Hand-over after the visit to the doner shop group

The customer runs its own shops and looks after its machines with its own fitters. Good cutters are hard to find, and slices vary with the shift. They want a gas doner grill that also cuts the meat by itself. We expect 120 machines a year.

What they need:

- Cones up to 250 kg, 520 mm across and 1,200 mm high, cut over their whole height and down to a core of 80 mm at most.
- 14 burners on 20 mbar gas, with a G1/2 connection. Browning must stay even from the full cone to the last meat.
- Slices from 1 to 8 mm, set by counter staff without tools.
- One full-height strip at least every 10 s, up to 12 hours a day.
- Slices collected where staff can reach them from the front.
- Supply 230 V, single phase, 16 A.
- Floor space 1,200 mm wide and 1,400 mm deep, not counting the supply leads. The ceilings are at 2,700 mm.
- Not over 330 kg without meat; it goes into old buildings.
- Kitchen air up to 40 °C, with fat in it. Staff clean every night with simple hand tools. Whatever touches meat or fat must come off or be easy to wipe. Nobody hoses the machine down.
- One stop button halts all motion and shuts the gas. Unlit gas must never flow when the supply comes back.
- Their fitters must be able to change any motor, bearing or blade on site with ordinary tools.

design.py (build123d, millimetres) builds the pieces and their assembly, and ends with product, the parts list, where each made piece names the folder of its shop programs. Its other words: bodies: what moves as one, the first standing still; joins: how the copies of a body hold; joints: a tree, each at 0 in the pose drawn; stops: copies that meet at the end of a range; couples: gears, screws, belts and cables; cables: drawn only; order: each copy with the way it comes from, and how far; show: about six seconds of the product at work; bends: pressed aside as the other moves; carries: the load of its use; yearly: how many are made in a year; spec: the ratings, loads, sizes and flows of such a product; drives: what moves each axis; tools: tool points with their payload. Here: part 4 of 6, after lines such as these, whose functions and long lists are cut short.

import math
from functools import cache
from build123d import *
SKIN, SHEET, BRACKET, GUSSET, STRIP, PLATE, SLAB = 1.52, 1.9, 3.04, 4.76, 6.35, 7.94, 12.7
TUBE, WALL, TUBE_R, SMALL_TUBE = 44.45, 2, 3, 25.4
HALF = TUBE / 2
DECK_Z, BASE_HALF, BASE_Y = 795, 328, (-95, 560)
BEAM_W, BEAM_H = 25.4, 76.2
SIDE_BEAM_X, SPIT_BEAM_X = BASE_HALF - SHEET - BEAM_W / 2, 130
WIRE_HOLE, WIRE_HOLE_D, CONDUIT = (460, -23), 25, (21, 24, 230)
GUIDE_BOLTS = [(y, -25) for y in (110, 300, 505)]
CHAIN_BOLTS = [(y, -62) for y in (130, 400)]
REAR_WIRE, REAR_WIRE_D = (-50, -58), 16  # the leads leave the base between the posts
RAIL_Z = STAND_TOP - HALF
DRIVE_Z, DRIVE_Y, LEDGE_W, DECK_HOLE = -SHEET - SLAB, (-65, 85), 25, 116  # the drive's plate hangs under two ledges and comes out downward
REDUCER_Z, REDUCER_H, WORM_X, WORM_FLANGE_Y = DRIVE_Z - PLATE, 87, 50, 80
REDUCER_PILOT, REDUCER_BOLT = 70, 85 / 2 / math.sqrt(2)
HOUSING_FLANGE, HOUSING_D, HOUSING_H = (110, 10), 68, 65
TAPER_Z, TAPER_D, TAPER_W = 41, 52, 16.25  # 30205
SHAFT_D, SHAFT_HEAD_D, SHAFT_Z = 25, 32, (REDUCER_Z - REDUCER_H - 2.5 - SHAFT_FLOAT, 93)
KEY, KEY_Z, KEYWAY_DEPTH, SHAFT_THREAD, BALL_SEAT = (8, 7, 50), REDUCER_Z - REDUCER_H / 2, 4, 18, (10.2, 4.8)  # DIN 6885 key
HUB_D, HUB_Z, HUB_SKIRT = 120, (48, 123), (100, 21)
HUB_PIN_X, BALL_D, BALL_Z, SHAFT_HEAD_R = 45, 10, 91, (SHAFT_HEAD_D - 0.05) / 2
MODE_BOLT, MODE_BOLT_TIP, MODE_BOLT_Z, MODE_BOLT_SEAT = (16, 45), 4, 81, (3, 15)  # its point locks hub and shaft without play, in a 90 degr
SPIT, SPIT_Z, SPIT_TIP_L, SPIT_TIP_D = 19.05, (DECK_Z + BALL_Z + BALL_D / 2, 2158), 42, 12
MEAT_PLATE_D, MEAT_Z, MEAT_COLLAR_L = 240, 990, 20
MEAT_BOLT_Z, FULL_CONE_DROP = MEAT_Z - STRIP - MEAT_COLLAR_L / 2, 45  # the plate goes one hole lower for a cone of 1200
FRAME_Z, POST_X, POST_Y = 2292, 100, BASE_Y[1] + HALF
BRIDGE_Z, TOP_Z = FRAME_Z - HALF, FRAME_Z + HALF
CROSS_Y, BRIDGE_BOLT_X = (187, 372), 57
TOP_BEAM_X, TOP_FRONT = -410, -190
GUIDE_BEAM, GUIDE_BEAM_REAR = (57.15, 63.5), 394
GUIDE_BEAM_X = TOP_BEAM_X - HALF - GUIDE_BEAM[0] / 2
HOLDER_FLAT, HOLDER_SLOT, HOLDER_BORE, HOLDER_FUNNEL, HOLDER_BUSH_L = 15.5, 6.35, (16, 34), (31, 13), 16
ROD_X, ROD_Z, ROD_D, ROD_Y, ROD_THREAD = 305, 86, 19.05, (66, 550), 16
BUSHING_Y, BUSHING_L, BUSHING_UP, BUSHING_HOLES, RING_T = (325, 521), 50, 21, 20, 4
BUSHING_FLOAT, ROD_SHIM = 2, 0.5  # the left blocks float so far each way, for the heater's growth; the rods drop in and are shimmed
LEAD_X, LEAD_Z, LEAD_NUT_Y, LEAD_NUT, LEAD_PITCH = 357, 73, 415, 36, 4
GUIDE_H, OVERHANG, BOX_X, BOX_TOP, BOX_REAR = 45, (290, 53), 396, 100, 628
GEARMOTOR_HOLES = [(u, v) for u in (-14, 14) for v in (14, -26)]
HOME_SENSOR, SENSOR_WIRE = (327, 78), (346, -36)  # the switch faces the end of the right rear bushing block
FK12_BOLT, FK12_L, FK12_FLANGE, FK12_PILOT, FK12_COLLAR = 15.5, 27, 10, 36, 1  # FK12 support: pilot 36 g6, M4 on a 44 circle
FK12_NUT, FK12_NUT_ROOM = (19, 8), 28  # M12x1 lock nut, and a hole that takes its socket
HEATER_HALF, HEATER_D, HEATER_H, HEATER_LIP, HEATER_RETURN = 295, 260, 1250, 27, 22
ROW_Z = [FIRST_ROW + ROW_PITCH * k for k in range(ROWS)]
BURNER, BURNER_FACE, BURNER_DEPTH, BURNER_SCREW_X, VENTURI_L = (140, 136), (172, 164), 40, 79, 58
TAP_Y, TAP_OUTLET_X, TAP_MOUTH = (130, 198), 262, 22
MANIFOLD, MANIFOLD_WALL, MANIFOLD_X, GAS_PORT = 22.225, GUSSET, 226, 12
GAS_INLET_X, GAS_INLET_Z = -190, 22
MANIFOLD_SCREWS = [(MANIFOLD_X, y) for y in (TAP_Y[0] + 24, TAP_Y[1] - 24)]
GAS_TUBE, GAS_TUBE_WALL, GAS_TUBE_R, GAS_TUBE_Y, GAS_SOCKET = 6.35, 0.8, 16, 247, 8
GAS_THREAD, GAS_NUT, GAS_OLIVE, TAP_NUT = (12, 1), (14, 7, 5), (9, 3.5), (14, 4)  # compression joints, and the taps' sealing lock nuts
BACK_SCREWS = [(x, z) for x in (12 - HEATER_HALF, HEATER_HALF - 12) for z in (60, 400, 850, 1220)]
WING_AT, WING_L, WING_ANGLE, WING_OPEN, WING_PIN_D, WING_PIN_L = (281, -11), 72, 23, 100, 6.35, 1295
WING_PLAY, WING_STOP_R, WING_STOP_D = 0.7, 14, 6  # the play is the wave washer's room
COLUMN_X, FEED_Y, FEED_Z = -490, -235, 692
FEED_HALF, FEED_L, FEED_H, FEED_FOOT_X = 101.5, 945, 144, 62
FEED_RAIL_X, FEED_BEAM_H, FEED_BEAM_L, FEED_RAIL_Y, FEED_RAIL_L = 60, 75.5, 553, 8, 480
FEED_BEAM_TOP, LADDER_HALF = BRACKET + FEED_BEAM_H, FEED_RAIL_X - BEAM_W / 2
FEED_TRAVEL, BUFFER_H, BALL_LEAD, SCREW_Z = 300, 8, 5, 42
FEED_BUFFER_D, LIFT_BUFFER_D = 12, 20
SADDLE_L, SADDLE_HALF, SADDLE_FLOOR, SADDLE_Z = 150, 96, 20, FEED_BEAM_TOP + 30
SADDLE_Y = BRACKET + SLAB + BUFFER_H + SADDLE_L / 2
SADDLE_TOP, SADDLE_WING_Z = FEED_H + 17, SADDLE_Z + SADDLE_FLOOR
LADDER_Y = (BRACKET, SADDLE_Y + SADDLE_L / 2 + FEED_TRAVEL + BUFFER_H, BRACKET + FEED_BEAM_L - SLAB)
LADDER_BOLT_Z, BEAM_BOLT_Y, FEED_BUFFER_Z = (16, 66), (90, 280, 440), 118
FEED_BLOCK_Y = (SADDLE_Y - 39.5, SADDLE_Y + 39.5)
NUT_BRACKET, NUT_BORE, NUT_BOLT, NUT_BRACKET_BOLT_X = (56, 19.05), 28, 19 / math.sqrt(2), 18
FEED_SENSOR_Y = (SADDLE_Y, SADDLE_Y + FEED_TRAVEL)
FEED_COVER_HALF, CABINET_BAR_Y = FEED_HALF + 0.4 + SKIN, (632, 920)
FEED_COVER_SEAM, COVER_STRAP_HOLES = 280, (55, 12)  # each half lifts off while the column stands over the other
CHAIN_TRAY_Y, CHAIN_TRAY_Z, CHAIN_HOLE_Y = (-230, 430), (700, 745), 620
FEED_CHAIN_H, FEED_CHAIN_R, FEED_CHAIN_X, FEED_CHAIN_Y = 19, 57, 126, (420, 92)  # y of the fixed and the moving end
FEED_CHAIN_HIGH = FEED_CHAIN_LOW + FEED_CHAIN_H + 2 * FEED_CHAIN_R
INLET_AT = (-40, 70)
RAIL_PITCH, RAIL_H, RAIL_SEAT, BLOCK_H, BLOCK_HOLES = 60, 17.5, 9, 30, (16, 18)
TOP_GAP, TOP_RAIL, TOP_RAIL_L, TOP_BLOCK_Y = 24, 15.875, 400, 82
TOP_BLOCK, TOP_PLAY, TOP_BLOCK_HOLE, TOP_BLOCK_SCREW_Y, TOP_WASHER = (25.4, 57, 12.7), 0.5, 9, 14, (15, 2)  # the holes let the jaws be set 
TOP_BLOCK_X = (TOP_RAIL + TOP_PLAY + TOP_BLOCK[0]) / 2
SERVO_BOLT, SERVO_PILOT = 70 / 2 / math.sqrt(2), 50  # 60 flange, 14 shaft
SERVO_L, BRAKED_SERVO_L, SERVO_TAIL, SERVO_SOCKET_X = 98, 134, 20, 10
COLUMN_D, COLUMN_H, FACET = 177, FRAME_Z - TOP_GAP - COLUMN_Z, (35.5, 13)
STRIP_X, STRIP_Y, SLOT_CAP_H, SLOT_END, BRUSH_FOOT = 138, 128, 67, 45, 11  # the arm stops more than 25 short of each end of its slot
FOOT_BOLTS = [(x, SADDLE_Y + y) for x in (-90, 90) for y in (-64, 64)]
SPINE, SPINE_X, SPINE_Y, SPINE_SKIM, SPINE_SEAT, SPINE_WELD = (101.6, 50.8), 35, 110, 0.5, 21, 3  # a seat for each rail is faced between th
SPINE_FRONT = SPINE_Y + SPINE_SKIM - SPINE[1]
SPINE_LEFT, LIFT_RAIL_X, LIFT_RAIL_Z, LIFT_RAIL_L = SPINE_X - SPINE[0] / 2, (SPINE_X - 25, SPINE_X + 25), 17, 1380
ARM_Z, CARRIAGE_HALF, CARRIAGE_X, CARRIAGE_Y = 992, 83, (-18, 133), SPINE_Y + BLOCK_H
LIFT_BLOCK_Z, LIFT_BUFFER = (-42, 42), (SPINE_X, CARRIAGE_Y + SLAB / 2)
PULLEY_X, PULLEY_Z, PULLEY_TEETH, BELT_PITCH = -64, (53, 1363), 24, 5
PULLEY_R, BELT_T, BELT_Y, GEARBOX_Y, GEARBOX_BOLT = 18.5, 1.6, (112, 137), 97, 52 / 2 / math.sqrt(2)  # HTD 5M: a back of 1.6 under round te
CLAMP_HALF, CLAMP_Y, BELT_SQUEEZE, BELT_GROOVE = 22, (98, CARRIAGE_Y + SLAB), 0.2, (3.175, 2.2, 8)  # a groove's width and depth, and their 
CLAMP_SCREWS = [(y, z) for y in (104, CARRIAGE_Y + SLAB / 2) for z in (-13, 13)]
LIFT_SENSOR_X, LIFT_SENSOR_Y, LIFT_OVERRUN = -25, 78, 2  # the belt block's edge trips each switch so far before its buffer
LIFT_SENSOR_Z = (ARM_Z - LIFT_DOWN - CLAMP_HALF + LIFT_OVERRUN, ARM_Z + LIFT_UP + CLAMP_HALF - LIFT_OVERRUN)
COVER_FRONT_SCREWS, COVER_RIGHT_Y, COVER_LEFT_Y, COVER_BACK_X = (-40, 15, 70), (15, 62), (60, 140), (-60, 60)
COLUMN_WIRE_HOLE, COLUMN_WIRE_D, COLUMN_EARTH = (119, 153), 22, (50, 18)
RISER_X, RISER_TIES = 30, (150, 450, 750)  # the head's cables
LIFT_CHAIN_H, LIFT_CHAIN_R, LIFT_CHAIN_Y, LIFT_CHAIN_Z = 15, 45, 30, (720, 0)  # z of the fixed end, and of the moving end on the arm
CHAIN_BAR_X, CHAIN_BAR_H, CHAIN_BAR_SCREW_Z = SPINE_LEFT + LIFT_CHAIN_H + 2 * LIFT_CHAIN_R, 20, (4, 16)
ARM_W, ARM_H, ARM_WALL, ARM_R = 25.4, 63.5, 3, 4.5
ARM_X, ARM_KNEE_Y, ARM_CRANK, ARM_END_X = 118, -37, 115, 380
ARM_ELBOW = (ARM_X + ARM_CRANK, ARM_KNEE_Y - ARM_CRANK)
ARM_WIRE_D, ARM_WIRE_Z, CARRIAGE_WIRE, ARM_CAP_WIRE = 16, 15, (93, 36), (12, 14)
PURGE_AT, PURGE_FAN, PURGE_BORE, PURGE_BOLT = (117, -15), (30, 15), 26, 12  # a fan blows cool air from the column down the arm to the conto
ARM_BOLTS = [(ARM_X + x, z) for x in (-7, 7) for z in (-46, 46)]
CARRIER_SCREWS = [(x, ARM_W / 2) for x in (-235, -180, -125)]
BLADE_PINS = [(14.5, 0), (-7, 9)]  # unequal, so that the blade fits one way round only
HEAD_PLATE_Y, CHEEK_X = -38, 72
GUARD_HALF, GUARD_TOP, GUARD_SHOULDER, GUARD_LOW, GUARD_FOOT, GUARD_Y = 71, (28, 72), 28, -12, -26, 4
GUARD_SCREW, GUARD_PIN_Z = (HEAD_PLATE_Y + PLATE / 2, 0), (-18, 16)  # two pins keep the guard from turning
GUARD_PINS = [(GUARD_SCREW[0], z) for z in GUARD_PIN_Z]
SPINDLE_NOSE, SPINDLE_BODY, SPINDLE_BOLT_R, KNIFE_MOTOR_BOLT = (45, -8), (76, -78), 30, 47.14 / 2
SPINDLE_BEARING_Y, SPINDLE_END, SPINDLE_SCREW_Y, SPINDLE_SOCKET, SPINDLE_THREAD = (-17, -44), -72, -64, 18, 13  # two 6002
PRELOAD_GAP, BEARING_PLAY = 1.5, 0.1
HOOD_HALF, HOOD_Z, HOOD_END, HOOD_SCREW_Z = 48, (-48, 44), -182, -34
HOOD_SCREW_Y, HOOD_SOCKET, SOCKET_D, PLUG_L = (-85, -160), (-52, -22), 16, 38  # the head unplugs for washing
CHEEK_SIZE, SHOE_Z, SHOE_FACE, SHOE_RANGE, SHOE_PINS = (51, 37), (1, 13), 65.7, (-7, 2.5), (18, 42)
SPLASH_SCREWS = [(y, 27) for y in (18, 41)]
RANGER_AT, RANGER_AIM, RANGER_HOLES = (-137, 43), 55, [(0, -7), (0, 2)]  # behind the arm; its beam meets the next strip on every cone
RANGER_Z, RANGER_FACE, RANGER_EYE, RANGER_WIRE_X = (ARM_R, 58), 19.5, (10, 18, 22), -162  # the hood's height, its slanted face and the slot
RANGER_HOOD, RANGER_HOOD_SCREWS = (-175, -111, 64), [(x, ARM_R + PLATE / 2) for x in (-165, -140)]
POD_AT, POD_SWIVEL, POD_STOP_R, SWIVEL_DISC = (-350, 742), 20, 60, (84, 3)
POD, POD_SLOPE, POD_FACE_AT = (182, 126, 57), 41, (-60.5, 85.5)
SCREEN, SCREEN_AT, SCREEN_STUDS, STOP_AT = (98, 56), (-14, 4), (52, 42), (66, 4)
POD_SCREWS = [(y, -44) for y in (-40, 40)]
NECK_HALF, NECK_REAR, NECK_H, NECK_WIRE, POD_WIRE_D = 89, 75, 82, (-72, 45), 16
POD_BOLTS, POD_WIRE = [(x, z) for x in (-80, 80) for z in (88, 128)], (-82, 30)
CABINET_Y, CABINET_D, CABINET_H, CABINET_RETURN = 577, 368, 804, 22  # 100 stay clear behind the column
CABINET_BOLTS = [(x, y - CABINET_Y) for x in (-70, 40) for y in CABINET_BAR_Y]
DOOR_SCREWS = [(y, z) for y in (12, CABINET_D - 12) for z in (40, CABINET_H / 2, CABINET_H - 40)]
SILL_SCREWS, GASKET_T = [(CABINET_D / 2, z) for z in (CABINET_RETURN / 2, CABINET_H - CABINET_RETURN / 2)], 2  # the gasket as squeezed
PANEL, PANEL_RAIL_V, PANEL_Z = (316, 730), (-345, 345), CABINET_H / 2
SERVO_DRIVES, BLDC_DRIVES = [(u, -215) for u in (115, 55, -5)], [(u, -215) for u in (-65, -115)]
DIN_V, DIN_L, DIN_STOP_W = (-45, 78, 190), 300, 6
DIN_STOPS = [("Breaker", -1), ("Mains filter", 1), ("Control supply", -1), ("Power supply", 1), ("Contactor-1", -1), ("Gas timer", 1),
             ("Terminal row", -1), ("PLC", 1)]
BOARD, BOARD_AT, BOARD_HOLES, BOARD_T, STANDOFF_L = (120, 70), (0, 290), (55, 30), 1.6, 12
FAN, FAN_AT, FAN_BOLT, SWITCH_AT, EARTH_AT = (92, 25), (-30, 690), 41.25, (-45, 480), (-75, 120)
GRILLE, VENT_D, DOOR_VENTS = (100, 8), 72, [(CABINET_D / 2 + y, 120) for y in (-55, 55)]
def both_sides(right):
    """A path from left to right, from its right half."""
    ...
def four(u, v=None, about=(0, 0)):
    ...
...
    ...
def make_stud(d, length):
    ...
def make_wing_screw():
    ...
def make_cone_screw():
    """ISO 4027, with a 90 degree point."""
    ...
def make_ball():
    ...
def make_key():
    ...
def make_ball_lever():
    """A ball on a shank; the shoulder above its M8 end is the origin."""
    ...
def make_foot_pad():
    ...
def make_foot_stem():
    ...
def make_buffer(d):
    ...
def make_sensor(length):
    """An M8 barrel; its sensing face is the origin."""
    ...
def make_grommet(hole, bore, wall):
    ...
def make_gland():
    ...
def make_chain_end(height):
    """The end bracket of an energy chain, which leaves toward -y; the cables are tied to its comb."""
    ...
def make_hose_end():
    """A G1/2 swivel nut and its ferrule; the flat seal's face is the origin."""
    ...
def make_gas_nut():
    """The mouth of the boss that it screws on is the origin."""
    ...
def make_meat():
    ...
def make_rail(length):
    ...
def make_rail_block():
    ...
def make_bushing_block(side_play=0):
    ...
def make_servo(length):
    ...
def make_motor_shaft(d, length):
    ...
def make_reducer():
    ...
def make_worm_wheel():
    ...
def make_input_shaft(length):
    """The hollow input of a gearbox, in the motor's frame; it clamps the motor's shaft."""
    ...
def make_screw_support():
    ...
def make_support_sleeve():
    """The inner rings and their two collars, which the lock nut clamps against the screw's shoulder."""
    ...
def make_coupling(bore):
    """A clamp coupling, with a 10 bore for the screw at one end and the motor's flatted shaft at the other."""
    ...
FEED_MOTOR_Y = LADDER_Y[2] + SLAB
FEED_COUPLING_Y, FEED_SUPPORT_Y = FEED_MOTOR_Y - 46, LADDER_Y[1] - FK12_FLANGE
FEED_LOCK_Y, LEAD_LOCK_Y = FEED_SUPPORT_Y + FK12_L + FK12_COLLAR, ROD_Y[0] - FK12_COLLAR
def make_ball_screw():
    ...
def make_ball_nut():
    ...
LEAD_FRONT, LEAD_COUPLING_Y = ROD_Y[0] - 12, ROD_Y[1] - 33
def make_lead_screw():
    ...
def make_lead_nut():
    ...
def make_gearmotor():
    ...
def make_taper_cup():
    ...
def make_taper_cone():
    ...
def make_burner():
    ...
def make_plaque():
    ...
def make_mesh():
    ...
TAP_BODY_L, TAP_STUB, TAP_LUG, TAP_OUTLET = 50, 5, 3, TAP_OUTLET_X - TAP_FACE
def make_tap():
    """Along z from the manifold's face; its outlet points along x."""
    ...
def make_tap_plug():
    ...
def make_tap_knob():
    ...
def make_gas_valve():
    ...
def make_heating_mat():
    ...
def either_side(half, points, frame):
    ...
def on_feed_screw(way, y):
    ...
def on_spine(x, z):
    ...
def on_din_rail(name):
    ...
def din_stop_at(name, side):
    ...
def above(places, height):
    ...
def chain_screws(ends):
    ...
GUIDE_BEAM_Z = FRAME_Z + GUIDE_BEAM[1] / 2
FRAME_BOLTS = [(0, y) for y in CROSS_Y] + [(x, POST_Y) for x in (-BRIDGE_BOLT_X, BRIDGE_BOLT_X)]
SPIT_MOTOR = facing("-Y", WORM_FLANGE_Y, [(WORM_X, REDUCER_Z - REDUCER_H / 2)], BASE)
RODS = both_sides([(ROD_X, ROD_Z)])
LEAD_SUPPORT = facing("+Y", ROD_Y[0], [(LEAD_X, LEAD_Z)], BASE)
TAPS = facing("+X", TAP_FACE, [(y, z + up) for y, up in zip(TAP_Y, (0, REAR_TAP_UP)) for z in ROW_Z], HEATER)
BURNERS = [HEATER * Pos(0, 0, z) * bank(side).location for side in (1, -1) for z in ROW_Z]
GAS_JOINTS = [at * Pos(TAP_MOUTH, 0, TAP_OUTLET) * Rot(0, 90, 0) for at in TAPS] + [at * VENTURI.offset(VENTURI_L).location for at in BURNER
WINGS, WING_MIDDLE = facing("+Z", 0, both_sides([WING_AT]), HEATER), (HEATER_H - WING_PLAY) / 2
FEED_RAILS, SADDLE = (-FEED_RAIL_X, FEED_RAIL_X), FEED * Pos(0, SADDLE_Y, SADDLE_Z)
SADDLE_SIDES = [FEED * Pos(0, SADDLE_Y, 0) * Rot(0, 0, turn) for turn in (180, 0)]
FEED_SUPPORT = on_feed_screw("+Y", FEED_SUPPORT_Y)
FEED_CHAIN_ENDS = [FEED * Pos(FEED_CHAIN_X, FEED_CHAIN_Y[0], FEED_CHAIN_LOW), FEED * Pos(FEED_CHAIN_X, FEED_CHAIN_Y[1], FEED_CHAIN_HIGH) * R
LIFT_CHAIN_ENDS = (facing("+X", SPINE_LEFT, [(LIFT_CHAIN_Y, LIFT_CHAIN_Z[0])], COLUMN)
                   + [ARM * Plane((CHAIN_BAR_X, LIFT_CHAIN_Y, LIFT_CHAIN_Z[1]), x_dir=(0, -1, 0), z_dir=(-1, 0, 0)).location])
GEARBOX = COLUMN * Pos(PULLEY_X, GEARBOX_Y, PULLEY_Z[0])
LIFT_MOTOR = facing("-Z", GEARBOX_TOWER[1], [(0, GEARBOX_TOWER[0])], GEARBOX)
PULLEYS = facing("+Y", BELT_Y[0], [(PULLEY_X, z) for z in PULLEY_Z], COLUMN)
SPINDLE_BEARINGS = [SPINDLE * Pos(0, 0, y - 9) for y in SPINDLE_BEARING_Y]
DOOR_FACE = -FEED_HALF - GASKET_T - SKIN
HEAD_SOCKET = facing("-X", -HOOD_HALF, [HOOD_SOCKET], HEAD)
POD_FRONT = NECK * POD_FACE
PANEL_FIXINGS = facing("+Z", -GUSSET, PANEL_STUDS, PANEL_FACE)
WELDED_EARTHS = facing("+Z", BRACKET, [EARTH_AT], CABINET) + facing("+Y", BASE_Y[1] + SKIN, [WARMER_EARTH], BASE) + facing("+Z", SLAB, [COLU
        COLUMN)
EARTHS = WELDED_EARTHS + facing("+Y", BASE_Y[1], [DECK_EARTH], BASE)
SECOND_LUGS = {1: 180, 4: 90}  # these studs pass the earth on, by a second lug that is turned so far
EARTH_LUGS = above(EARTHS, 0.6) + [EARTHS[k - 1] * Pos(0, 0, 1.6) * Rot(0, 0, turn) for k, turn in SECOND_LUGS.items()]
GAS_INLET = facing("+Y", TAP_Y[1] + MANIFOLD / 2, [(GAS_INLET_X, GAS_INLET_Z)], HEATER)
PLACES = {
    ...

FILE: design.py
    "Frame cap": (facing("-Y", TOP_FRONT + SHEET, [(TOP_BEAM_X, TOP_Z)]) + facing("+Y", POST_Y + HALF - SHEET, [(TOP_BEAM_X, TOP_Z)])
                  + facing("+X", HALF, [(y, TOP_Z) for y in CROSS_Y]) + facing("+X", POST_X + HALF - SHEET, [(POST_Y, TOP_Z)])),
    "Frame sleeve": facing("+Z", FRAME_Z + TUBE, FRAME_BOLTS),
    "Guide beam cap": facing("-Y", TOP_FRONT + SHEET, [(GUIDE_BEAM_X, GUIDE_BEAM_Z)])
          + facing("+Y", GUIDE_BEAM_REAR - SHEET, [(GUIDE_BEAM_X, GUIDE_BEAM_Z)]),
    "Top rail": [Pos(GUIDE_BEAM_X, TOP_FRONT + SHEET, FRAME_Z - TOP_RAIL / 2)],
    "Frame bolt": facing("+Z", FRAME_Z + TUBE, FRAME_BOLTS),
    "Frame nut": facing("-Z", FRAME_Z - TUBE, FRAME_BOLTS),
    # Spit and its drive
    "Worm reducer": [BASE * Pos(0, 0, REDUCER_Z)],
    "Worm wheel": [BASE * Pos(0, 0, REDUCER_Z)],
    "Worm": SPIT_MOTOR,
    "Spit motor": SPIT_MOTOR,
    "Spit rotor": SPIT_MOTOR,
    "Spit motor screw": facing("-Z", -8, four(SERVO_BOLT), SPIT_MOTOR[0]),
    "Bearing housing": [BASE],
    "Housing screw": facing("+Z", DRIVE_Z + HOUSING_FLANGE[1], four(REDUCER_BOLT), BASE),
    "Taper cup": [BASE * Pos(0, 0, TAPER_Z)],
    "Taper cone": [BASE * Pos(0, 0, TAPER_Z)],
    "Spit seal": [BASE * Pos(0, 0, HOUSING_H - 7.5)],
    "Spit shaft": [BASE],
    "Shaft key": [BASE * Pos(SHAFT_D / 2 - KEYWAY_DEPTH, 0, KEY_Z)],
    "Shaft washer": facing("-Z", SHAFT_Z[0], frame=BASE),
    "Shaft screw": facing("-Z", SHAFT_Z[0] - 3, frame=BASE),
    "Pivot ball": [BASE * Pos(0, 0, BALL_Z)],
    "Hub": [BASE * Pos(0, 0, HUB_Z[0])],
    "Hub pin": facing("-Z", HUB_Z[0] + HUB_SKIRT[1] + 11, [(-HUB_PIN_X, 0), (HUB_PIN_X, 0)], BASE),
    "Spit mode bolt": facing("+Y", SHAFT_HEAD_R - (MODE_BOLT_SEAT[1] - MODE_BOLT_TIP) / 2 + MODE_BOLT[1], [(0, MODE_BOLT_Z)], BASE),
    "Spit": [Pos(0, 0, SPIT_Z[0])],
    "Spit tip": [Pos(0, 0, SPIT_Z[1])],
    "Meat plate": [Pos(0, 0, MEAT_Z)],
    "Plate collar": [Pos(0, 0, MEAT_BOLT_Z)],
    "Plate bolt": facing("+X", SMALL_TUBE / 2, [(0, MEAT_BOLT_Z)]),
    "Plate nut": facing("-X", -SMALL_TUBE / 2, [(0, MEAT_BOLT_Z)]),
    "Meat cone": [Pos(0, 0, MEAT_Z)],
    # Heater guides and drive
    "Guide plate": [BASE * Pos(side * (BASE_HALF + STRIP / 2), 0, 0) for side in (-1, 1)],
    "Rod bracket": [BASE * Pos(0, y, 0) * Rot(0, 0, 180) for y in (ROD_Y[0] - PLATE / 2, ROD_Y[1] + PLATE / 2)],
    "Screw plate": [BASE * Pos(0, ROD_Y[0], 0)],
    "Gearmotor plate": [BASE * Pos(0, ROD_Y[1], 0)],
    "Guide screw": facing("+X", BEAM_W / 2 - SIDE_BEAM_X, GUIDE_BOLTS, BASE) + facing("-X", SIDE_BEAM_X - BEAM_W / 2, GUIDE_BOLTS, BASE),
    "Cable conduit": either_side(BASE_HALF + STRIP + 2 - CONDUIT[2], [WIRE_HOLE], BASE),
    "Heater rod": facing("+Y", ROD_Y[0] + ROD_SHIM, RODS, BASE),
    "Rod shim": facing("+Y", ROD_Y[0], RODS, BASE),
    "Rod screw": facing("-Y", ROD_Y[0] - PLATE, RODS, BASE) + facing("+Y", ROD_Y[1] + PLATE, RODS, BASE),
    "Rod buffer": facing("+Y", ROD_Y[0], RODS, BASE) + facing("-Y", ROD_Y[1], RODS, BASE),
    "Lead support": LEAD_SUPPORT,
    "Lead sleeve": LEAD_SUPPORT,
    "Lead support screw": facing("+Z", FK12_FLANGE, four(FK12_BOLT), LEAD_SUPPORT[0]),
    "Lead lock nut": facing("-Y", LEAD_LOCK_Y, [(LEAD_X, LEAD_Z)], BASE),
    "Lead screw": facing("+Y", 0, [(LEAD_X, LEAD_Z)], BASE),
    "Lead nut": [BASE * Pos(LEAD_X, LEAD_NUT_Y, LEAD_Z)],
    "Lead coupling": facing("+Y", LEAD_COUPLING_Y, [(LEAD_X, LEAD_Z)], BASE),
    "Hand knob": facing("-Y", LEAD_FRONT, [(LEAD_X, LEAD_Z)], BASE),
    "Heater gearmotor": [BASE * Pos(LEAD_X, ROD_Y[1] + PLATE, LEAD_Z)],
    "Gearmotor shaft": facing("-Y", ROD_Y[1] + PLATE, [(LEAD_X, LEAD_Z)], BASE),
    "Gearmotor screw": facing("-Y", ROD_Y[1], moved(GEARMOTOR_HOLES, LEAD_X, LEAD_Z), BASE),
    "Heater sensor": facing("+Y", ROD_Y[1] - RING_T + 1, [HOME_SENSOR], BASE),
    "Heater sensor nut": facing("+Y", ROD_Y[1] + PLATE, [HOME_SENSOR], BASE),
    "Sensor grommet": facing("+Y", ROD_Y[1], [SENSOR_WIRE], BASE),
    "Drive cover": [BASE],
    "Drive cover screw": facing("+X", BOX_X, BOX_SCREWS, BASE),
    "Heater mode bolt": facing("+X", LUG_X + BRACKET + 6.8, [(LEAD_NUT_Y, LEAD_Z)], BASE),
    # Heater
    "Heater floor": [HEATER],
    "Carriage bar": [HEATER * Pos(x, 0, -BRACKET) for x, z in RODS],
    "Drive lug": [BASE * Pos(LEAD_X, LEAD_NUT_Y, LEAD_Z)],
    "Lug nut": facing("+X", LUG_X + BRACKET, [(LEAD_NUT_Y, LEAD_Z)], BASE),
    "Apron": [HEATER * Pos(0, 0, -BRACKET)],
    "Left side": [HEATER * Pos(-HEATER_HALF, 0, 0)],
    "Right side": [HEATER * Pos(HEATER_HALF, 0, 0)],
    "Burner wall": [HEATER],
    "Heater roof": [HEATER * Pos(0, 0, HEATER_H)],
    "Heater back": [HEATER * Pos(0, HEATER_D, 0)],
    "Back screw": facing("+Y", HEATER_D + SKIN, BACK_SCREWS, HEATER),
    "Ball bushing": [BASE * Pos(ROD_X, y, ROD_Z) for y in BUSHING_Y],
    "Floating bushing": [BASE * Pos(-ROD_X, y, ROD_Z) for y in BUSHING_Y],
    "Bushing screw": facing("-Z", ROD_Z + BUSHING_UP - 35, [hole for x, z in RODS for y in BUSHING_Y for hole in four(BUSHING_HOLES, about=(x, y))],
                            BASE),
    "Front manifold": [HEATER * Pos(MANIFOLD_X, TAP_Y[0], 0)],
    "Rear manifold": [HEATER * Pos(MANIFOLD_X, TAP_Y[1], 0)],
    "Manifold link": [HEATER * Pos(MANIFOLD_X, TAP_Y[0] + MANIFOLD / 2, GAS_INLET_Z)],
    "Manifold plate": [HEATER * Pos(MANIFOLD_X, 0, z) for z in (0, HEATER_H - GUSSET)],
    "Gas header": [HEATER * Pos(GAS_INLET_X, TAP_Y[1], GAS_INLET_Z)],
    "Header cap": facing("-X", GAS_INLET_X - MANIFOLD, [(TAP_Y[1], GAS_INLET_Z)], HEATER),
    "Gas nipple": GAS_INLET,
    "Heater hose end": above(GAS_INLET, NIPPLE_L),
    "Manifold screw": facing("-Z", -BRACKET, MANIFOLD_SCREWS, HEATER) + facing("+Z", HEATER_H + SHEET, MANIFOLD_SCREWS, HEATER),
    "Gas tap": TAPS,
    "Tap lock nut": TAPS,
    "Tap plug": TAPS,
    "Tap knob": [at * Pos(0, 0, TAP_BODY_L + 14) for at in TAPS],
    "Burner": BURNERS,
    "Plaque": BURNERS,
    "Burner mesh": BURNERS,
    "Burner screw": [at * Pos(x, 0, 1.5) for at in BURNERS for x in (-BURNER_SCREW_X, BURNER_SCREW_X)],
    "Short gas tube": [HEATER * Pos(0, 0, z) for z in ROW_Z],
    "Long gas tube": [HEATER * Pos(0, 0, z) for z in ROW_Z],
    "Gas nut": GAS_JOINTS,
    "Gas olive": GAS_JOINTS,
    "Wing": [WINGS[0] * Pos(0, 0, WING_MIDDLE) * Rot(0, 0, WING_ANGLE) * Rot(180, 0, 0),
             WINGS[1] * Pos(0, 0, WING_MIDDLE) * Rot(0, 0, 180 - WING_ANGLE)],
    "Wing tube": WINGS,
    "Wing pin": above(WINGS, -BRACKET - 7),
    "Wing pin nut": facing("-Z", -BRACKET, both_sides([WING_AT]), HEATER),
    "Wing washer": [at * Pos(0, 0, HEATER_H - 0.6) for at in WINGS],
    "Wing stop": facing("+Z", 0, both_sides([WING_STOP]), HEATER),
    # Feed unit
    "Feed housing": [FEED],
    "Housing front": [FEED],
    "Housing rear": [FEED * Pos(0, FEED_L - BRACKET, 0)],
    "Cabinet bar": [FEED * Pos(0, y, FEED_H) for y in CABINET_BAR_Y],
    "Front strap": [Pos(COLUMN_X, FEED_Y, RAIL_Z)],
    "Chain tray": [Pos(-BASE_HALF - CHAIN_HALF, 0, CHAIN_TRAY_Z[0])],
    "Chain tray screw": facing("+X", BEAM_W / 2 - SIDE_BEAM_X, CHAIN_BOLTS, BASE),
    "Chain tray nut": facing("-X", -BASE_HALF - BRACKET, CHAIN_BOLTS, BASE),
    "Pod bracket nut": facing("+Y", BRACKET, POD_BOLTS, FEED),
    "Housing grommet": facing("-X", FEED_HALF, [BASE_WIRE, (CHAIN_HOLE_Y, BASE_WIRE[1])], FEED),
    "Feed beam": [FEED * Pos(x, 0, 0) for x in FEED_RAILS],
    "Beam screw": facing("-Z", 0, [(x, y) for x in FEED_RAILS for y in BEAM_BOLT_Y], FEED),
    "End plate": [FEED * Pos(0, LADDER_Y[0], 0)],
    "Support plate": [FEED * Pos(0, LADDER_Y[1], 0)],
    "Servo plate": [FEED * Pos(0, LADDER_Y[2], 0)],
    "Ladder screw": either_side(FEED_RAIL_X + BEAM_W / 2, LADDER_BOLTS, FEED),
    "Feed rail": [FEED * Pos(x, FEED_RAIL_Y, FEED_BEAM_TOP) for x in FEED_RAILS],
    "Feed rail screw": facing("+Z", FEED_BEAM_TOP + RAIL_SEAT, [(x, FEED_RAIL_Y + y) for x in FEED_RAILS for y in rail_holes(FEED_RAIL_L)], FEED),
    "Feed block": [FEED * Pos(x, y, FEED_BEAM_TOP) for x in FEED_RAILS for y in FEED_BLOCK_Y],
    "Saddle": [SADDLE],
    "Saddle screw": facing("+Z", SADDLE_FLOOR, SADDLE_SCREWS, SADDLE),
    "Saddle wing": above(SADDLE_SIDES, SADDLE_WING_Z),
    "Saddle skirt": SADDLE_SIDES,
    "Column seat": above(SADDLE_SIDES, SADDLE_TOP),
    "Saddle wing screw": facing("+Z", SADDLE_FLOOR + GUSSET, SADDLE_WING_SCREWS, SADDLE),
    "Chain shelf": [FEED * Pos(FEED_CHAIN_X, FEED_CHAIN_Y[1], FEED_CHAIN_HIGH)],
    "Feed chain end": FEED_CHAIN_ENDS,
    "Feed chain screw": chain_screws(FEED_CHAIN_ENDS),
    "Nut bracket": [FEED * Pos(0, SADDLE_Y, SCREW_Z)],
    "Nut bracket screw": facing("+Z", SADDLE_FLOOR, [(-NUT_BRACKET_BOLT_X, 0), (NUT_BRACKET_BOLT_X, 0)], SADDLE),
    "Ball screw": on_feed_screw("+Y", 0),
    "Ball nut": on_feed_screw("-Y", SADDLE_Y - NUT_BRACKET[1] / 2),
    "Ball nut screw": facing("+Z", 10, four(NUT_BOLT), on_feed_screw("-Y", SADDLE_Y - NUT_BRACKET[1] / 2)[0]),
    "Feed support": FEED_SUPPORT,
    "Feed sleeve": FEED_SUPPORT,
    "Feed support screw": facing("-Y", FEED_SUPPORT_Y, four(FK12_BOLT, about=(0, SCREW_Z)), FEED),
    "Feed lock nut": on_feed_screw("+Y", FEED_LOCK_Y),
    "End bearing outer": on_feed_screw("+Y", 6),
    "End bearing inner": on_feed_screw("+Y", 6),
    "Feed coupling": on_feed_screw("+Y", FEED_COUPLING_Y),
    "Feed motor": on_feed_screw("-Y", FEED_MOTOR_Y),
    "Feed rotor": on_feed_screw("-Y", FEED_MOTOR_Y),
    "Feed motor screw": facing("+Y", FEED_MOTOR_Y + 8, four(SERVO_BOLT, about=(0, SCREW_Z)), FEED),
    "Feed buffer": facing("+Y", LADDER_Y[0] + SLAB, [(0, FEED_BUFFER_Z)], FEED) + facing("-Y", LADDER_Y[1], [(0, FEED_BUFFER_Z)], FEED),
    "Feed sensor": facing("-X", -NUT_BRACKET[0] / 2 - 1, [(y, SCREW_Z) for y in FEED_SENSOR_Y], FEED),
    "Feed sensor nut": facing("-X", -FEED_RAIL_X - BEAM_W / 2, [(y, SCREW_Z) for y in FEED_SENSOR_Y], FEED),
    "Front feed cover": [FEED * Pos(0, 0, FEED_H + SKIN)],
    "Rear feed cover": [FEED * Pos(0, 0, FEED_H + SKIN)],
    "Cover strap": [FEED * Pos(0, FEED_COVER_SEAM, FEED_H)],
    "Cover strap screw": facing("+Z", FEED_H + SKIN, COVER_STRAP_SCREWS, FEED),
    "Feed cover screw": facing("+Z", FEED_H + SKIN, FEED_COVER_SCREWS, FEED),
    # Column
    "Column foot": [COLUMN],
    "Spine": [COLUMN * Pos(SPINE_X, SPINE_FRONT + SPINE[1] / 2, 0)],
    "Column cap": [COLUMN * Pos(0, 0, COLUMN_H - SLAB)],
    "Gearbox plate": [GEARBOX],
    "Idler plate": [COLUMN * Pos(PULLEY_X, GEARBOX_Y, PULLEY_Z[1])],
    "Sensor lug": [COLUMN * Pos(LIFT_SENSOR_X, LIFT_SENSOR_Y, z) for z in LIFT_SENSOR_Z],
    "Chain lug": [COLUMN * Pos(SPINE_LEFT, LIFT_CHAIN_Y, LIFT_CHAIN_Z[0])],
    "Column bolt": facing("+Z", SLAB, FOOT_BOLTS, COLUMN),
    "Lift rail": [on_spine(x, LIFT_RAIL_Z) for x in LIFT_RAIL_X],
    "Lift rail screw": facing("+Y", SPINE_Y + RAIL_SEAT, [(x, LIFT_RAIL_Z + z) for x in LIFT_RAIL_X for z in rail_holes(LIFT_RAIL_L)], COLUMN),
    "Lift block": [on_spine(x, ARM_Z + z) for x in LIFT_RAIL_X for z in LIFT_BLOCK_Z],
    "Carriage": [ARM * Pos(0, CARRIAGE_Y, 0)],
    "Carriage screw": facing("+Y", CARRIAGE_Y + SLAB, CARRIAGE_SCREWS, ARM),
    "Chain bar": [ARM * Pos(CHAIN_BAR_X, LIFT_CHAIN_Y, LIFT_CHAIN_Z[1])],
    "Chain bar screw": facing("+Y", CARRIAGE_Y + SLAB, CHAIN_BAR_SCREWS, ARM),
    "Lift chain end": LIFT_CHAIN_ENDS,
    "Lift chain screw": chain_screws(LIFT_CHAIN_ENDS),
    "Carriage grommet": facing("-Y", CARRIAGE_Y + SLAB, [CARRIAGE_WIRE], ARM),
    "Purge fan": facing("+Y", CARRIAGE_Y + SLAB, [PURGE_AT], ARM),
    "Purge fan screw": facing("+Y", CARRIAGE_Y + SLAB + PURGE_FAN[1], four(PURGE_BOLT, about=PURGE_AT), ARM),
    "Lift buffer": facing("+Z", SLAB, [LIFT_BUFFER], COLUMN) + facing("-Z", COLUMN_H - SLAB, [LIFT_BUFFER], COLUMN),
    "Lift sensor": facing("-Y", CLAMP_Y[0] - 1, [(LIFT_SENSOR_X, z) for z in LIFT_SENSOR_Z], COLUMN),
    "Lift sensor nut": facing("-Y", LIFT_SENSOR_Y, [(LIFT_SENSOR_X, z) for z in LIFT_SENSOR_Z], COLUMN),
    "Lift gearbox": [GEARBOX],
    "Gearbox output": facing("+Y", 0, frame=GEARBOX),
    "Gearbox input": LIFT_MOTOR,
    "Gearbox screw": facing("+Y", PLATE, four(GEARBOX_BOLT), GEARBOX),
    "Lift motor": LIFT_MOTOR,
    "Lift rotor": LIFT_MOTOR,
    "Lift motor screw": facing("-Z", -8, four(SERVO_BOLT), LIFT_MOTOR[0]),

    "Lift pulley": PULLEYS[:1],
    "Pulley screw": facing("+X", 15, [(0, 12.5)], PULLEYS[0]),
    "Idler": PULLEYS[1:],
    "Idler sleeve": PULLEYS[1:],
    "Idler bolt": [PULLEYS[1] * Pos(0, 0, 30)],
    "Idler nut": facing("-Y", GEARBOX_Y, [(PULLEY_X, PULLEY_Z[1])], COLUMN),
    "Tension screw": facing("-Z", PULLEY_Z[1] - 25, [(PULLEY_X, GEARBOX_Y + PLATE / 2)], COLUMN),
    "Lift belt": [COLUMN * Pos(PULLEY_X, 0, PULLEY_Z[0])],
    "Belt block": [ARM * Pos(BELT_BACK, 0, 0)],
    "Belt plate": [ARM * Pos(BELT_BACK - CLAMP_LAND, 0, 0)],
    "Belt screw": facing("-X", BELT_BACK - CLAMP_LAND - PLATE, CLAMP_SCREWS[:2], ARM),
    "Belt block screw": facing("-X", BELT_BACK - CLAMP_LAND - PLATE, CLAMP_SCREWS[2:], ARM),
    "Top block": facing("+Z", COLUMN_H, moved([(-TOP_BLOCK_X, 0), (TOP_BLOCK_X, 0)], *TOP_BLOCK_AT), COLUMN),
    "Top block washer": facing("+Z", COLUMN_H + TOP_BLOCK[2], TOP_BLOCK_SCREWS, COLUMN),
    "Top block screw": facing("+Z", COLUMN_H + TOP_BLOCK[2] + TOP_WASHER[1], TOP_BLOCK_SCREWS, COLUMN),
    "Front cover": [COLUMN],
    "Rear cover": [COLUMN],
    "Slot cap": [COLUMN],
    "Top slot cap": [COLUMN * Pos(0, 0, COLUMN_H)],
    "Front cover screw": (facing("-Y", 0, [(x, PLATE_LEVELS[0]) for x in COVER_FRONT_SCREWS], COLUMN)
                          + facing("+X", FEED_HALF, COVER_RIGHT_SCREWS, COLUMN)
                          + facing("-X", -FEED_HALF, COVER_LEFT_SCREWS, COLUMN)),
    "Rear cover screw": facing("+Y", COLUMN_D, COVER_BACK_SCREWS, COLUMN),
    "Slot cap screw": facing("+X", STRIP_X, SLOT_SCREWS, COLUMN),
    "Slot cap nut": facing("-X", STRIP_X - SKIN - SHEET, SLOT_SCREWS, COLUMN),
    "Slot brush": [COLUMN],
    "Column grommet": facing("-Z", SLAB, [COLUMN_WIRE_HOLE], COLUMN),
    "Tie mount": facing("-Y", SPINE_FRONT, [(RISER_X, z) for z in RISER_TIES], COLUMN),
    # Arm and knife head
    "Arm flange": [ARM * Pos(ARM_X, CARRIAGE_Y, 0)],
    "Arm root": [ARM * Pos(ARM_X, CARRIAGE_Y - PLATE, 0) * Rot(0, 0, -90)],
    "Arm crank": [ARM * Pos(ARM_X, ARM_KNEE_Y, 0) * Rot(0, 0, -45)],
    "Arm front": [ARM * Pos(*ARM_ELBOW, 0)],
    "Nut strip": [CARRIER * Pos(*CARRIER_SCREWS[1], ARM_WALL)],
    "Arm cap": [ARM * Pos(ARM_END_X, ARM_ELBOW[1], 0)],
    "Arm screw": facing("+Y", CARRIAGE_Y + SLAB, ARM_BOLTS, ARM),
    "Arm grommet": facing("-Y", CARRIAGE_Y + SLAB, [(ARM_X, ARM_WIRE_Z)], ARM),
    "Arm cap grommet": facing("-X", ARM_END_X + SHEET, [(ARM_ELBOW[1], ARM_CAP_WIRE[1])], ARM),
    "Head carrier": [CARRIER],
    "Head cheek": [CARRIER * Pos(x, 0, 0) for x in (-CHEEK_X - GUSSET, CHEEK_X)],
    "Head plate": [HEAD],
    "Motor tray": [HEAD * Pos(0, 0, HOOD_Z[0])],
    "Carrier screw": facing("-Z", -BRACKET, CARRIER_SCREWS, CARRIER),
    "Spindle housing": [SPINDLE],
    "Spindle housing screw": facing("+Y", HEAD_PLATE_Y + PLATE, SPINDLE_BOLTS, HEAD),
    "Spindle bearing outer": SPINDLE_BEARINGS,
    "Spindle bearing inner": SPINDLE_BEARINGS,
    "Spindle seal": [SPINDLE * Pos(0, 0, SPINDLE_NOSE[1] - 7)],
    "Spindle": [SPINDLE],
    "Inner spacer": [SPINDLE * Pos(0, 0, SPINDLE_BEARING_Y[1])],
    "Outer spacer": [SPINDLE * Pos(0, 0, SPINDLE_BEARING_Y[1])],
    "Drive collar": [SPINDLE * Pos(0, 0, SPINDLE_END)],
    "Outer sleeve": [SPINDLE * Pos(0, 0, SPINDLE_BODY[1] + 2)],
    "Preload spring": above(SPINDLE_BEARINGS[1:], -PRELOAD_GAP - 0.1),
    "Collar screw": facing("+X", 11.5, [(0, SPINDLE_SCREW_Y)], SPINDLE),
    "Housing plug": facing("+X", SPINDLE_BODY[0] / 2, [(0, SPINDLE_SCREW_Y)], SPINDLE),
    "Knife motor": [SPINDLE * Pos(0, 0, SPINDLE_BODY[1])],
    "Knife rotor": [SPINDLE * Pos(0, 0, SPINDLE_BODY[1])],
    "Knife motor screw": facing("-Z", SPINDLE_BODY[1] - 5, four(KNIFE_MOTOR_BOLT), SPINDLE),
    "Blade": [SPINDLE],
    "Blade pin": facing("+Z", -6, BLADE_PINS, SPINDLE),
    "Blade screw": [SPINDLE],
    "Motor cover": [HEAD * Pos(0, 0, HOOD_Z[1])],
    "Motor cover screw": either_side(HOOD_HALF, HOOD_SCREWS, HEAD) + facing("-Y", HOOD_END, [(0, HOOD_SCREW_Z)], HEAD),
    "Head socket": HEAD_SOCKET,
    "Head socket nut": facing("+X", SKIN - HOOD_HALF, [HOOD_SOCKET], HEAD),
    "Head plug": HEAD_SOCKET,
    "Guard band": [HEAD],
    "Guard face": [HEAD * Pos(0, GUARD_Y, 0)],
    "Guard pin": facing("+X", GUARD_HALF - SKIN - 9, GUARD_PINS, HEAD),
    "Guard screw": facing("-X", -GUARD_HALF, [GUARD_SCREW], HEAD),
    "Shoe": [CARRIER],
    "Shoe pin": either_side(CHEEK_X, [(SHOE_PINS[1], SHOE_LEVEL)], CARRIER),
    "Shoe screw": facing("+X", SHOE_HALF, [(SHOE_PINS[0], SHOE_LEVEL)], CARRIER),
    "Shoe guide screw": facing("-X", -CHEEK_X - GUSSET, [(SHOE_PINS[0], SHOE_LEVEL)], CARRIER),
    "Splash plate": [CARRIER * Pos(CHEEK_X + GUSSET, 0, 0)],
    "Splash screw": facing("+X", CHEEK_X + GUSSET + SKIN, SPLASH_SCREWS, CARRIER),
    "Contour sensor": [RANGER],
    "Contour sensor screw": facing("-Z", -PLATE, RANGER_HOLES, RANGER),
    "Sensor shelf": [CARRIER],
    "Sensor hood": [CARRIER],
    "Sensor lid": [CARRIER],
    "Sensor hood screw": facing("+Y", RANGER_HOOD[2], RANGER_HOOD_SCREWS, CARRIER),
    "Purge grommet": facing("-Y", ARM_W, [(RANGER_WIRE_X, ARM_H / 2)], CARRIER),
    # Pod
    "Pod bracket": [FEED],
    "Pod tongue": [NECK * Pos(0, 0, -SWIVEL_DISC[1])],
    "Pod bracket screw": facing("-Y", -BRACKET, POD_BOLTS, FEED),
    "Bracket grommet": facing("+Y", -BRACKET, [POD_WIRE], FEED),
    "Swivel disc": [NECK],
    "Pod neck": [NECK],
    "Pod back": [POD_FRONT * Pos(0, 0, -POD[2])],
    "Swivel stud": facing("-Z", 0, frame=NECK),
    "Stop stud": facing("-Z", 0, [(0, POD_STOP_R)], NECK),
    "Swivel washer": facing("-Z", -SWIVEL_DISC[1] - BRACKET - 0.1, frame=NECK),
    "Swivel nut": facing("-Z", -SWIVEL_DISC[1] - BRACKET - 0.7, frame=NECK),
    "Neck grommet": facing("+Z", 0, [NECK_WIRE], NECK),
    "Pod case": [POD_FRONT],
    "Pod screw": either_side(POD[0] / 2, POD_SCREWS, POD_FRONT),
    "Pod nut": facing("+X", SKIN + SHEET - POD[0] / 2, POD_SCREWS, POD_FRONT) + facing("-X", POD[0] / 2 - SKIN - SHEET, POD_SCREWS, POD_FRONT),
    "Screen stud": facing("-Z", 0, four(*SCREEN_STUDS, about=SCREEN_AT), POD_FRONT),
    "Touch screen": [POD_FRONT * Pos(*SCREEN_AT, -SKIN)],
    "Screen nut": facing("-Z", -SKIN - 3, four(*SCREEN_STUDS, about=SCREEN_AT), POD_FRONT),
    "Stop button": [POD_FRONT * Pos(*STOP_AT, 0)],
    "Stop contacts": [POD_FRONT * Pos(*STOP_AT, -SKIN)],
    # Cabinet
    "Cabinet shell": [CABINET],
    "Cabinet floor": [CABINET],
    "Cabinet roof": [CABINET * Pos(0, 0, CABINET_H)],
    "Door sill": [CABINET * Pos(-FEED_HALF, *at) for at in SILL_SCREWS],
    "Panel rail": [PANEL_FACE * Pos(0, v, -GUSSET - SMALL_TUBE / 2) for v in PANEL_RAIL_V],
    "Cabinet screw": facing("+Z", BRACKET, CABINET_BOLTS, CABINET),
    "Earth stud": WELDED_EARTHS,
    "Earth washer": EARTHS,
    "Earth lug": EARTH_LUGS,
    "Earth nut": [at * Pos(0, 0, 2.6 if k in SECOND_LUGS else 1.6) for k, at in enumerate(EARTHS, 1)],
    "Cabinet door": [CABINET * Pos(-FEED_HALF - GASKET_T, 0, 0)],
    "Door gasket": [CABINET * Pos(-FEED_HALF, 0, 0)],
    "Door screw": facing("-X", DOOR_FACE, DOOR_SCREWS + SILL_SCREWS, CABINET),
    "Mounting panel": [PANEL_FACE],
    "Panel stud": PANEL_FIXINGS,
    "Panel nut": above(PANEL_FIXINGS, GUSSET),
    "Servo drive": facing("+Z", 0, SERVO_DRIVES, PANEL_FACE),
    "Brushless driver": facing("+Z", 0, BLDC_DRIVES, PANEL_FACE),
    "Drive screw": facing("+Z", 2, DRIVE_SCREWS, PANEL_FACE),
    "DIN rail": facing("+Z", 0, [(0, v) for v in DIN_V], PANEL_FACE),
    "DIN rail screw": facing("+Z", 1, DIN_SCREWS, PANEL_FACE),
    "Breaker": on_din_rail("Breaker"),
    "Mains filter": on_din_rail("Mains filter"),
    "Contactor": on_din_rail("Contactor"),
    "Safety relay": on_din_rail("Safety relay"),
    "Power supply": on_din_rail("Power supply"),
    "Control supply": on_din_rail("Control supply"),
    "Motor fuses": on_din_rail("Motor fuses"),
    "Gas timer": on_din_rail("Gas timer"),
    "PLC": on_din_rail("PLC"),
    "Terminal row": on_din_rail("Terminal row"),
    "Rail stop": facing("+Z", 0, [din_stop_at(*stop) for stop in DIN_STOPS], PANEL_FACE),
    "Standoff": facing("+Z", -GUSSET, four(*BOARD_HOLES, about=BOARD_AT), PANEL_FACE),
    "Interface board": [PANEL_FACE * Pos(*BOARD_AT, STANDOFF_L - GUSSET)],
    "Board screw": facing("+Z", STANDOFF_L - GUSSET + BOARD_T, four(*BOARD_HOLES, about=BOARD_AT), PANEL_FACE),
    "Fan": facing("-Y", CABINET_D - SKIN, [FAN_AT], CABINET),
    "Filter grille": facing("+Y", CABINET_D, [FAN_AT], CABINET) + facing("-X", DOOR_FACE, DOOR_VENTS, CABINET),
    "Fan screw": facing("+Y", CABINET_D + GRILLE[1], four(FAN_BOLT, about=FAN_AT), CABINET),
    "Grille screw": facing("-X", DOOR_FACE - GRILLE[1], GRILLE_SCREWS, CABINET),
    "Main switch": facing("+Y", CABINET_D - SKIN, [SWITCH_AT], CABINET),
    "Switch screw": facing("+Y", CABINET_D, moved([(-18, 0), (18, 0)], *SWITCH_AT), CABINET),
    "Switch handle": facing("+Y", CABINET_D - SKIN, [SWITCH_AT], CABINET),
    "Mains inlet": facing("+Y", FEED_L, [INLET_AT], FEED),
    "Inlet screw": facing("+Y", FEED_L + 3, moved([(-22, 0), (22, 0)], *INLET_AT), FEED),
}


def placed(name, piece):
    return [at * piece for at in PLACES[name]]


if __name__ == "__main__":
    assembly = Compound(children=[
        *placed("Runner", make_runner()),  # Runner
        *placed("Leg", make_leg()),  # Leg
        *placed("Cross rail", make_cross_rail()),  # Cross rail
        *placed("Right arm", make_right_arm()),  # Right arm
        *placed("Left arm", make_left_arm()),  # Left arm
        *placed("Left rail", make_left_rail()),  # Left rail
        *placed("Front tie", make_front_tie()),  # Front tie
        *placed("Bearer", make_bearer()),  # Bearer
        *placed("Stand cap", make_tube_cap()),  # Stand cap
        *placed("Stand sleeve", make_tube_sleeve()),  # Stand sleeve
        *placed("Foot cup", make_foot_cup()),  # Foot cup
        *placed("Foot bush", make_foot_bush()),  # Foot bush
        *placed("Foot pad", make_foot_pad()),  # Foot pad
        *placed("Foot stem", make_foot_stem()),  # Foot stem
        *placed("Foot nut", make_thin_nut(12, 18, 6)),  # Foot nut
        *placed("Deck", make_deck()),  # Deck
        *placed("Deck stud", make_stud(5, 12)),  # Deck stud
        *placed("Side beam", make_side_beam()),  # Side beam
        *placed("Beam sleeve", make_beam_sleeve()),  # Beam sleeve
        *placed("Cross beam", make_cross_beam()),  # Cross beam
        *placed("Spit beam", make_spit_beam()),  # Spit beam
        *placed("Drive ledge", make_drive_ledge()),  # Drive ledge
        *placed("Drive plate", make_drive_plate()),  # Drive plate
        *placed("Ledge screw", make_cap_screw(8, 20)),  # Ledge screw
        *placed("Base leg", make_base_leg()),  # Base leg
        *placed("Floor bush", make_base_leg()),  # Floor bush
        *placed("Tray bearer", make_tray_bearer()),  # Tray bearer
        *placed("Side strap", make_side_strap()),  # Side strap
        *placed("Valve bracket", make_valve_bracket()),  # Valve bracket
        *placed("Post", make_post()),  # Post
        *placed("Post bridge", make_post_bridge()),  # Post bridge
        *placed("Holder arm", make_holder_arm()),  # Holder arm
        *placed("Post cap", make_tube_cap()),  # Post cap
        *placed("Bridge sleeve", make_tube_sleeve()),  # Bridge sleeve
        *placed("Holder sleeve", make_holder_sleeve()),  # Holder sleeve
        *placed("Holder pin", make_holder_pin()),  # Holder pin
        *placed("Holder bush", make_ring(12, 16.04, HOLDER_BUSH_L)),  # Holder bush
        *placed("Holder screw", make_wing_screw()),  # Holder screw
        *placed("Belly cover", make_belly_cover()),  # Belly cover
        *placed("Belly screw", make_tapping_screw(4.2, 9.5)),  # Belly screw
        *placed("Drip tray", make_drip_tray()),  # Drip tray
        *placed("Tray collar", make_tray_collar()),  # Tray collar
        *placed("Tray end", make_tray_end()),  # Tray end
        *placed("Tray pin", make_stud(6, 10)),  # Tray pin
        *placed("Meat pan", make_meat_pan()),  # Meat pan
        *placed("Pan side", make_pan_side()),  # Pan side
        *placed("Heating mat", make_heating_mat()),  # Heating mat
        *placed("Warmer", make_warmer()),  # Warmer
        *placed("Warmer nut", make_nut(5)),  # Warmer nut
        *placed("Warmer gland", make_gland()),  # Warmer gland
        *placed("Gland nut", make_thin_nut(12, 15, 2.8)),  # Gland nut
        *placed("Base grommet", make_grommet(REAR_WIRE_D, 13, SHEET + BEAM_W)),  # Base grommet
        *placed("Strainer", make_strainer()),  # Strainer
        *placed("Strainer nut", make_knurled_nut()),  # Strainer nut
        *placed("Strap bolt", make_cap_screw(8, 60)),  # Strap bolt
        *placed("Strap nut", make_nut(8)),  # Strap nut
        *placed("Gas valve", make_gas_valve()),  # Gas valve
        *placed("Valve hose end", make_hose_end()),  # Valve hose end
        *placed("Valve screw", make_cap_screw(5, 10)),  # Valve screw
        *placed("Top beam", make_top_beam()),  # Top beam
        *placed("Guide beam", make_guide_beam()),  # Guide beam
        *placed("Top cross", make_top_cross()),  # Top cross
        *placed("Rear cross", make_rear_cross()),  # Rear cross
        *placed("Frame cap", make_tube_cap()),  # Frame cap
        *placed("Frame sleeve", make_tube_sleeve()),  # Frame sleeve
        *placed("Guide beam cap", make_guide_beam_cap()),  # Guide beam cap
        *placed("Top rail", make_top_rail()),  # Top rail
        *placed("Frame bolt", make_cap_screw(8, 100)),  # Frame bolt
        *placed("Frame nut", make_nut(8)),  # Frame nut
        *placed("Worm reducer", make_reducer()),  # Worm reducer
        *placed("Worm wheel", make_worm_wheel()),  # Worm wheel
        *placed("Worm", make_input_shaft(108)),  # Worm
        *placed("Spit motor", make_servo(SERVO_L)),  # Spit motor
        *placed("Spit rotor", make_motor_shaft(14, 30)),  # Spit rotor
        *placed("Spit motor screw", make_cap_screw(5, 16)),  # Spit motor screw
        *placed("Bearing housing", make_bearing_housing()),  # Bearing housing
        *placed("Housing screw", make_cap_screw(8, 30)),  # Housing screw
        *placed("Taper cup", make_taper_cup()),  # Taper cup
        *placed("Taper cone", make_taper_cone()),  # Taper cone
        *placed("Spit seal", make_ring(31.4, 52.2, 7)),  # Spit seal
        *placed("Spit shaft", make_spit_shaft()),  # Spit shaft
        *placed("Shaft key", make_key()),  # Shaft key
        *placed("Shaft washer", make_ring(8.4, 35, 3)),  # Shaft washer
        *placed("Shaft screw", make_cap_screw(8, 16)),  # Shaft screw
        *placed("Pivot ball", make_ball()),  # Pivot ball
        *placed("Hub", make_hub()),  # Hub
        *placed("Hub pin", make_pin(4, 50)),  # Hub pin
        *placed("Spit mode bolt", make_cone_screw()),  # Spit mode bolt
        *placed("Spit", make_spit()),  # Spit
        *placed("Spit tip", make_spit_tip()),  # Spit tip
        *placed("Meat plate", make_meat_plate()),  # Meat plate
        *placed("Plate collar", make_plate_collar()),  # Plate collar
        *placed("Plate bolt", make_cap_screw(6, 35)),  # Plate bolt
        *placed("Plate nut", make_nut(6)),  # Plate nut
        *placed("Meat cone", make_meat()),  # Meat cone
        *placed("Guide plate", make_guide_plate()),  # Guide plate
        *placed("Rod bracket", make_rod_bracket()),  # Rod bracket
        *placed("Screw plate", make_screw_plate()),  # Screw plate
        *placed("Gearmotor plate", make_gearmotor_plate()),  # Gearmotor plate
        *placed("Guide screw", make_cap_screw(6, 35)),  # Guide screw
        *placed("Cable conduit", make_ring(*CONDUIT)),  # Cable conduit
        *placed("Heater rod", make_heater_rod()),  # Heater rod
        *placed("Rod shim", make_ring(8.2, 16, ROD_SHIM)),  # Rod shim
        *placed("Rod screw", make_button_screw(8, 20)),  # Rod screw
        *placed("Rod buffer", make_ring(18.5, 30, RING_T)),  # Rod buffer
        *placed("Lead support", make_screw_support()),  # Lead support
        *placed("Lead sleeve", make_support_sleeve()),  # Lead sleeve
        *placed("Lead support screw", make_cap_screw(4, 16)),  # Lead support screw
        *placed("Lead lock nut", make_thin_nut(12, *FK12_NUT)),  # Lead lock nut
        *placed("Lead screw", make_lead_screw()),  # Lead screw
        *placed("Lead nut", make_lead_nut()),  # Lead nut
        *placed("Lead coupling", make_coupling(8)),  # Lead coupling
        *placed("Hand knob", make_ball_lever()),  # Hand knob
        *placed("Heater gearmotor", make_gearmotor()),  # Heater gearmotor
        *placed("Gearmotor shaft", make_motor_shaft(8, 24)),  # Gearmotor shaft
        *placed("Gearmotor screw", make_cap_screw(4, 16)),  # Gearmotor screw
        *placed("Heater sensor", make_sensor(30)),  # Heater sensor
        *placed("Heater sensor nut", make_thin_nut(8, 13, 4)),  # Heater sensor nut
        *placed("Sensor grommet", make_grommet(9, 5, PLATE)),  # Sensor grommet
        *placed("Drive cover", make_drive_cover()),  # Drive cover
        *placed("Drive cover screw", make_button_screw(4, 8)),  # Drive cover screw
        *placed("Heater mode bolt", make_ball_lever()),  # Heater mode bolt
        *placed("Heater floor", make_heater_floor()),  # Heater floor
        *placed("Carriage bar", make_carriage_bar()),  # Carriage bar
        *placed("Drive lug", make_drive_lug()),  # Drive lug
        *placed("Lug nut", make_nut(8)),  # Lug nut
        *placed("Apron", make_apron()),  # Apron
        *placed("Left side", make_left_side()),  # Left side
        *placed("Right side", make_right_side()),  # Right side
        *placed("Burner wall", make_burner_wall()),  # Burner wall
        *placed("Heater roof", make_heater_roof()),  # Heater roof
        *placed("Heater back", make_heater_back()),  # Heater back
        *placed("Back screw", make_tapping_screw(3.5, 9.5)),  # Back screw
        *placed("Ball bushing", make_bushing_block()),  # Ball bushing
        *placed("Floating bushing", make_bushing_block(BUSHING_FLOAT)),  # Floating bushing
        *placed("Bushing screw", make_cap_screw(5, 40)),  # Bushing screw
        *placed("Front manifold", make_front_manifold()),  # Front manifold
        *placed("Rear manifold", make_rear_manifold()),  # Rear manifold
        *placed("Manifold link", make_manifold_link()),  # Manifold link
        *placed("Manifold plate", make_manifold_plate()),  # Manifold plate
        *placed("Gas header", make_gas_header()),  # Gas header
        *placed("Header cap", make_header_cap()),  # Header cap
        *placed("Gas nipple", make_gas_nipple()),  # Gas nipple
        *placed("Heater hose end", make_hose_end()),  # Heater hose end
        *placed("Manifold screw", make_button_screw(5, 8)),  # Manifold screw
        *placed("Gas tap", make_tap()),  # Gas tap
        *placed("Tap lock nut", make_thin_nut(10, *TAP_NUT)),  # Tap lock nut
        *placed("Tap plug", make_tap_plug()),  # Tap plug
        *placed("Tap knob", make_tap_knob()),  # Tap knob
        *placed("Burner", make_burner()),  # Burner
        *placed("Plaque", make_plaque()),  # Plaque
        *placed("Burner mesh", make_mesh()),  # Burner mesh
        *placed("Burner screw", make_tapping_screw(3.5, 9.5)),  # Burner screw
        *placed("Short gas tube", make_short_gas_tube()),  # Short gas tube
        *placed("Long gas tube", make_long_gas_tube()),  # Long gas tube
        *placed("Gas nut", make_gas_nut()),  # Gas nut
        *placed("Gas olive", make_ring(GAS_TUBE, *GAS_OLIVE)),  # Gas olive
        *placed("Wing", make_wing()),  # Wing
        *placed("Wing tube", make_wing_tube()),  # Wing tube
        *placed("Wing pin", make_wing_pin()),  # Wing pin
        *placed("Wing pin nut", make_nut(6)),  # Wing pin nut
        *placed("Wing washer", make_ring(6.4, 12, 0.5)),  # Wing washer
        *placed("Wing stop", make_stud(WING_STOP_D, 10)),  # Wing stop
        *placed("Feed housing", make_feed_housing()),  # Feed housing
        *placed("Housing front", make_housing_front()),  # Housing front
        *placed("Housing rear", make_housing_rear()),  # Housing rear
        *placed("Cabinet bar", make_cabinet_bar()),  # Cabinet bar
        *placed("Front strap", make_front_strap()),  # Front strap
        *placed("Chain tray", make_chain_tray()),  # Chain tray
        *placed("Chain tray screw", make_cap_screw(6, 35)),  # Chain tray screw
        *placed("Chain tray nut", make_clinch_nut(6)),  # Chain tray nut
        *placed("Pod bracket nut", make_clinch_nut(6)),  # Pod bracket nut
        *placed("Housing grommet", make_grommet(WIRE_HOLE_D, 21, BRACKET)),  # Housing grommet
        *placed("Feed beam", make_feed_beam()),  # Feed beam
        *placed("Beam screw", make_button_screw(6, 16)),  # Beam screw
        *placed("End plate", make_end_plate()),  # End plate
        *placed("Support plate", make_support_plate()),  # Support plate
        *placed("Servo plate", make_servo_plate()),  # Servo plate
        *placed("Ladder screw", make_cap_screw(5, 35)),  # Ladder screw
        *placed("Feed rail", make_rail(FEED_RAIL_L)),  # Feed rail
        *placed("Feed rail screw", make_cap_screw(5, 16)),  # Feed rail screw
        *placed("Feed block", make_rail_block()),  # Feed block
        *placed("Saddle", make_saddle()),  # Saddle
        *placed("Saddle screw", make_cap_screw(5, 25)),  # Saddle screw
        *placed("Saddle wing", make_saddle_wing()),  # Saddle wing
        *placed("Saddle skirt", make_saddle_skirt()),  # Saddle skirt
        *placed("Column seat", make_column_seat()),  # Column seat
        *placed("Saddle wing screw", make_cap_screw(6, 20)),  # Saddle wing screw
        *placed("Chain shelf", make_chain_shelf()),  # Chain shelf
        *placed("Feed chain end", make_chain_end(FEED_CHAIN_H)),  # Feed chain end
        *placed("Feed chain screw", make_button_screw(4, 8)),  # Feed chain screw
        *placed("Nut bracket", make_nut_bracket()),  # Nut bracket
        *placed("Nut bracket screw", make_cap_screw(6, 30)),  # Nut bracket screw
        *placed("Ball screw", make_ball_screw()),  # Ball screw
        *placed("Ball nut", make_ball_nut()),  # Ball nut
        *placed("Ball nut screw", make_cap_screw(5, 20)),  # Ball nut screw
        *placed("Feed support", make_screw_support()),  # Feed support
        *placed("Feed sleeve", make_support_sleeve()),  # Feed sleeve
        *placed("Feed support screw", make_cap_screw(4, 20)),  # Feed support screw
        *placed("Feed lock nut", make_thin_nut(12, *FK12_NUT)),  # Feed lock nut
        *placed("End bearing outer", make_ring(15.5, 26, 8)),  # End bearing outer
        *placed("End bearing inner", make_ring(10, 15.1, 8)),  # End bearing inner
        *placed("Feed coupling", make_coupling(14)),  # Feed coupling
        *placed("Feed motor", make_servo(SERVO_L)),  # Feed motor
        *placed("Feed rotor", make_motor_shaft(14, 30)),  # Feed rotor
        *placed("Feed motor screw", make_cap_screw(5, 20)),  # Feed motor screw
        *placed("Feed buffer", make_buffer(FEED_BUFFER_D)),  # Feed buffer
        *placed("Feed sensor", make_sensor(50)),  # Feed sensor
        *placed("Feed sensor nut", make_thin_nut(8, 13, 4)),  # Feed sensor nut
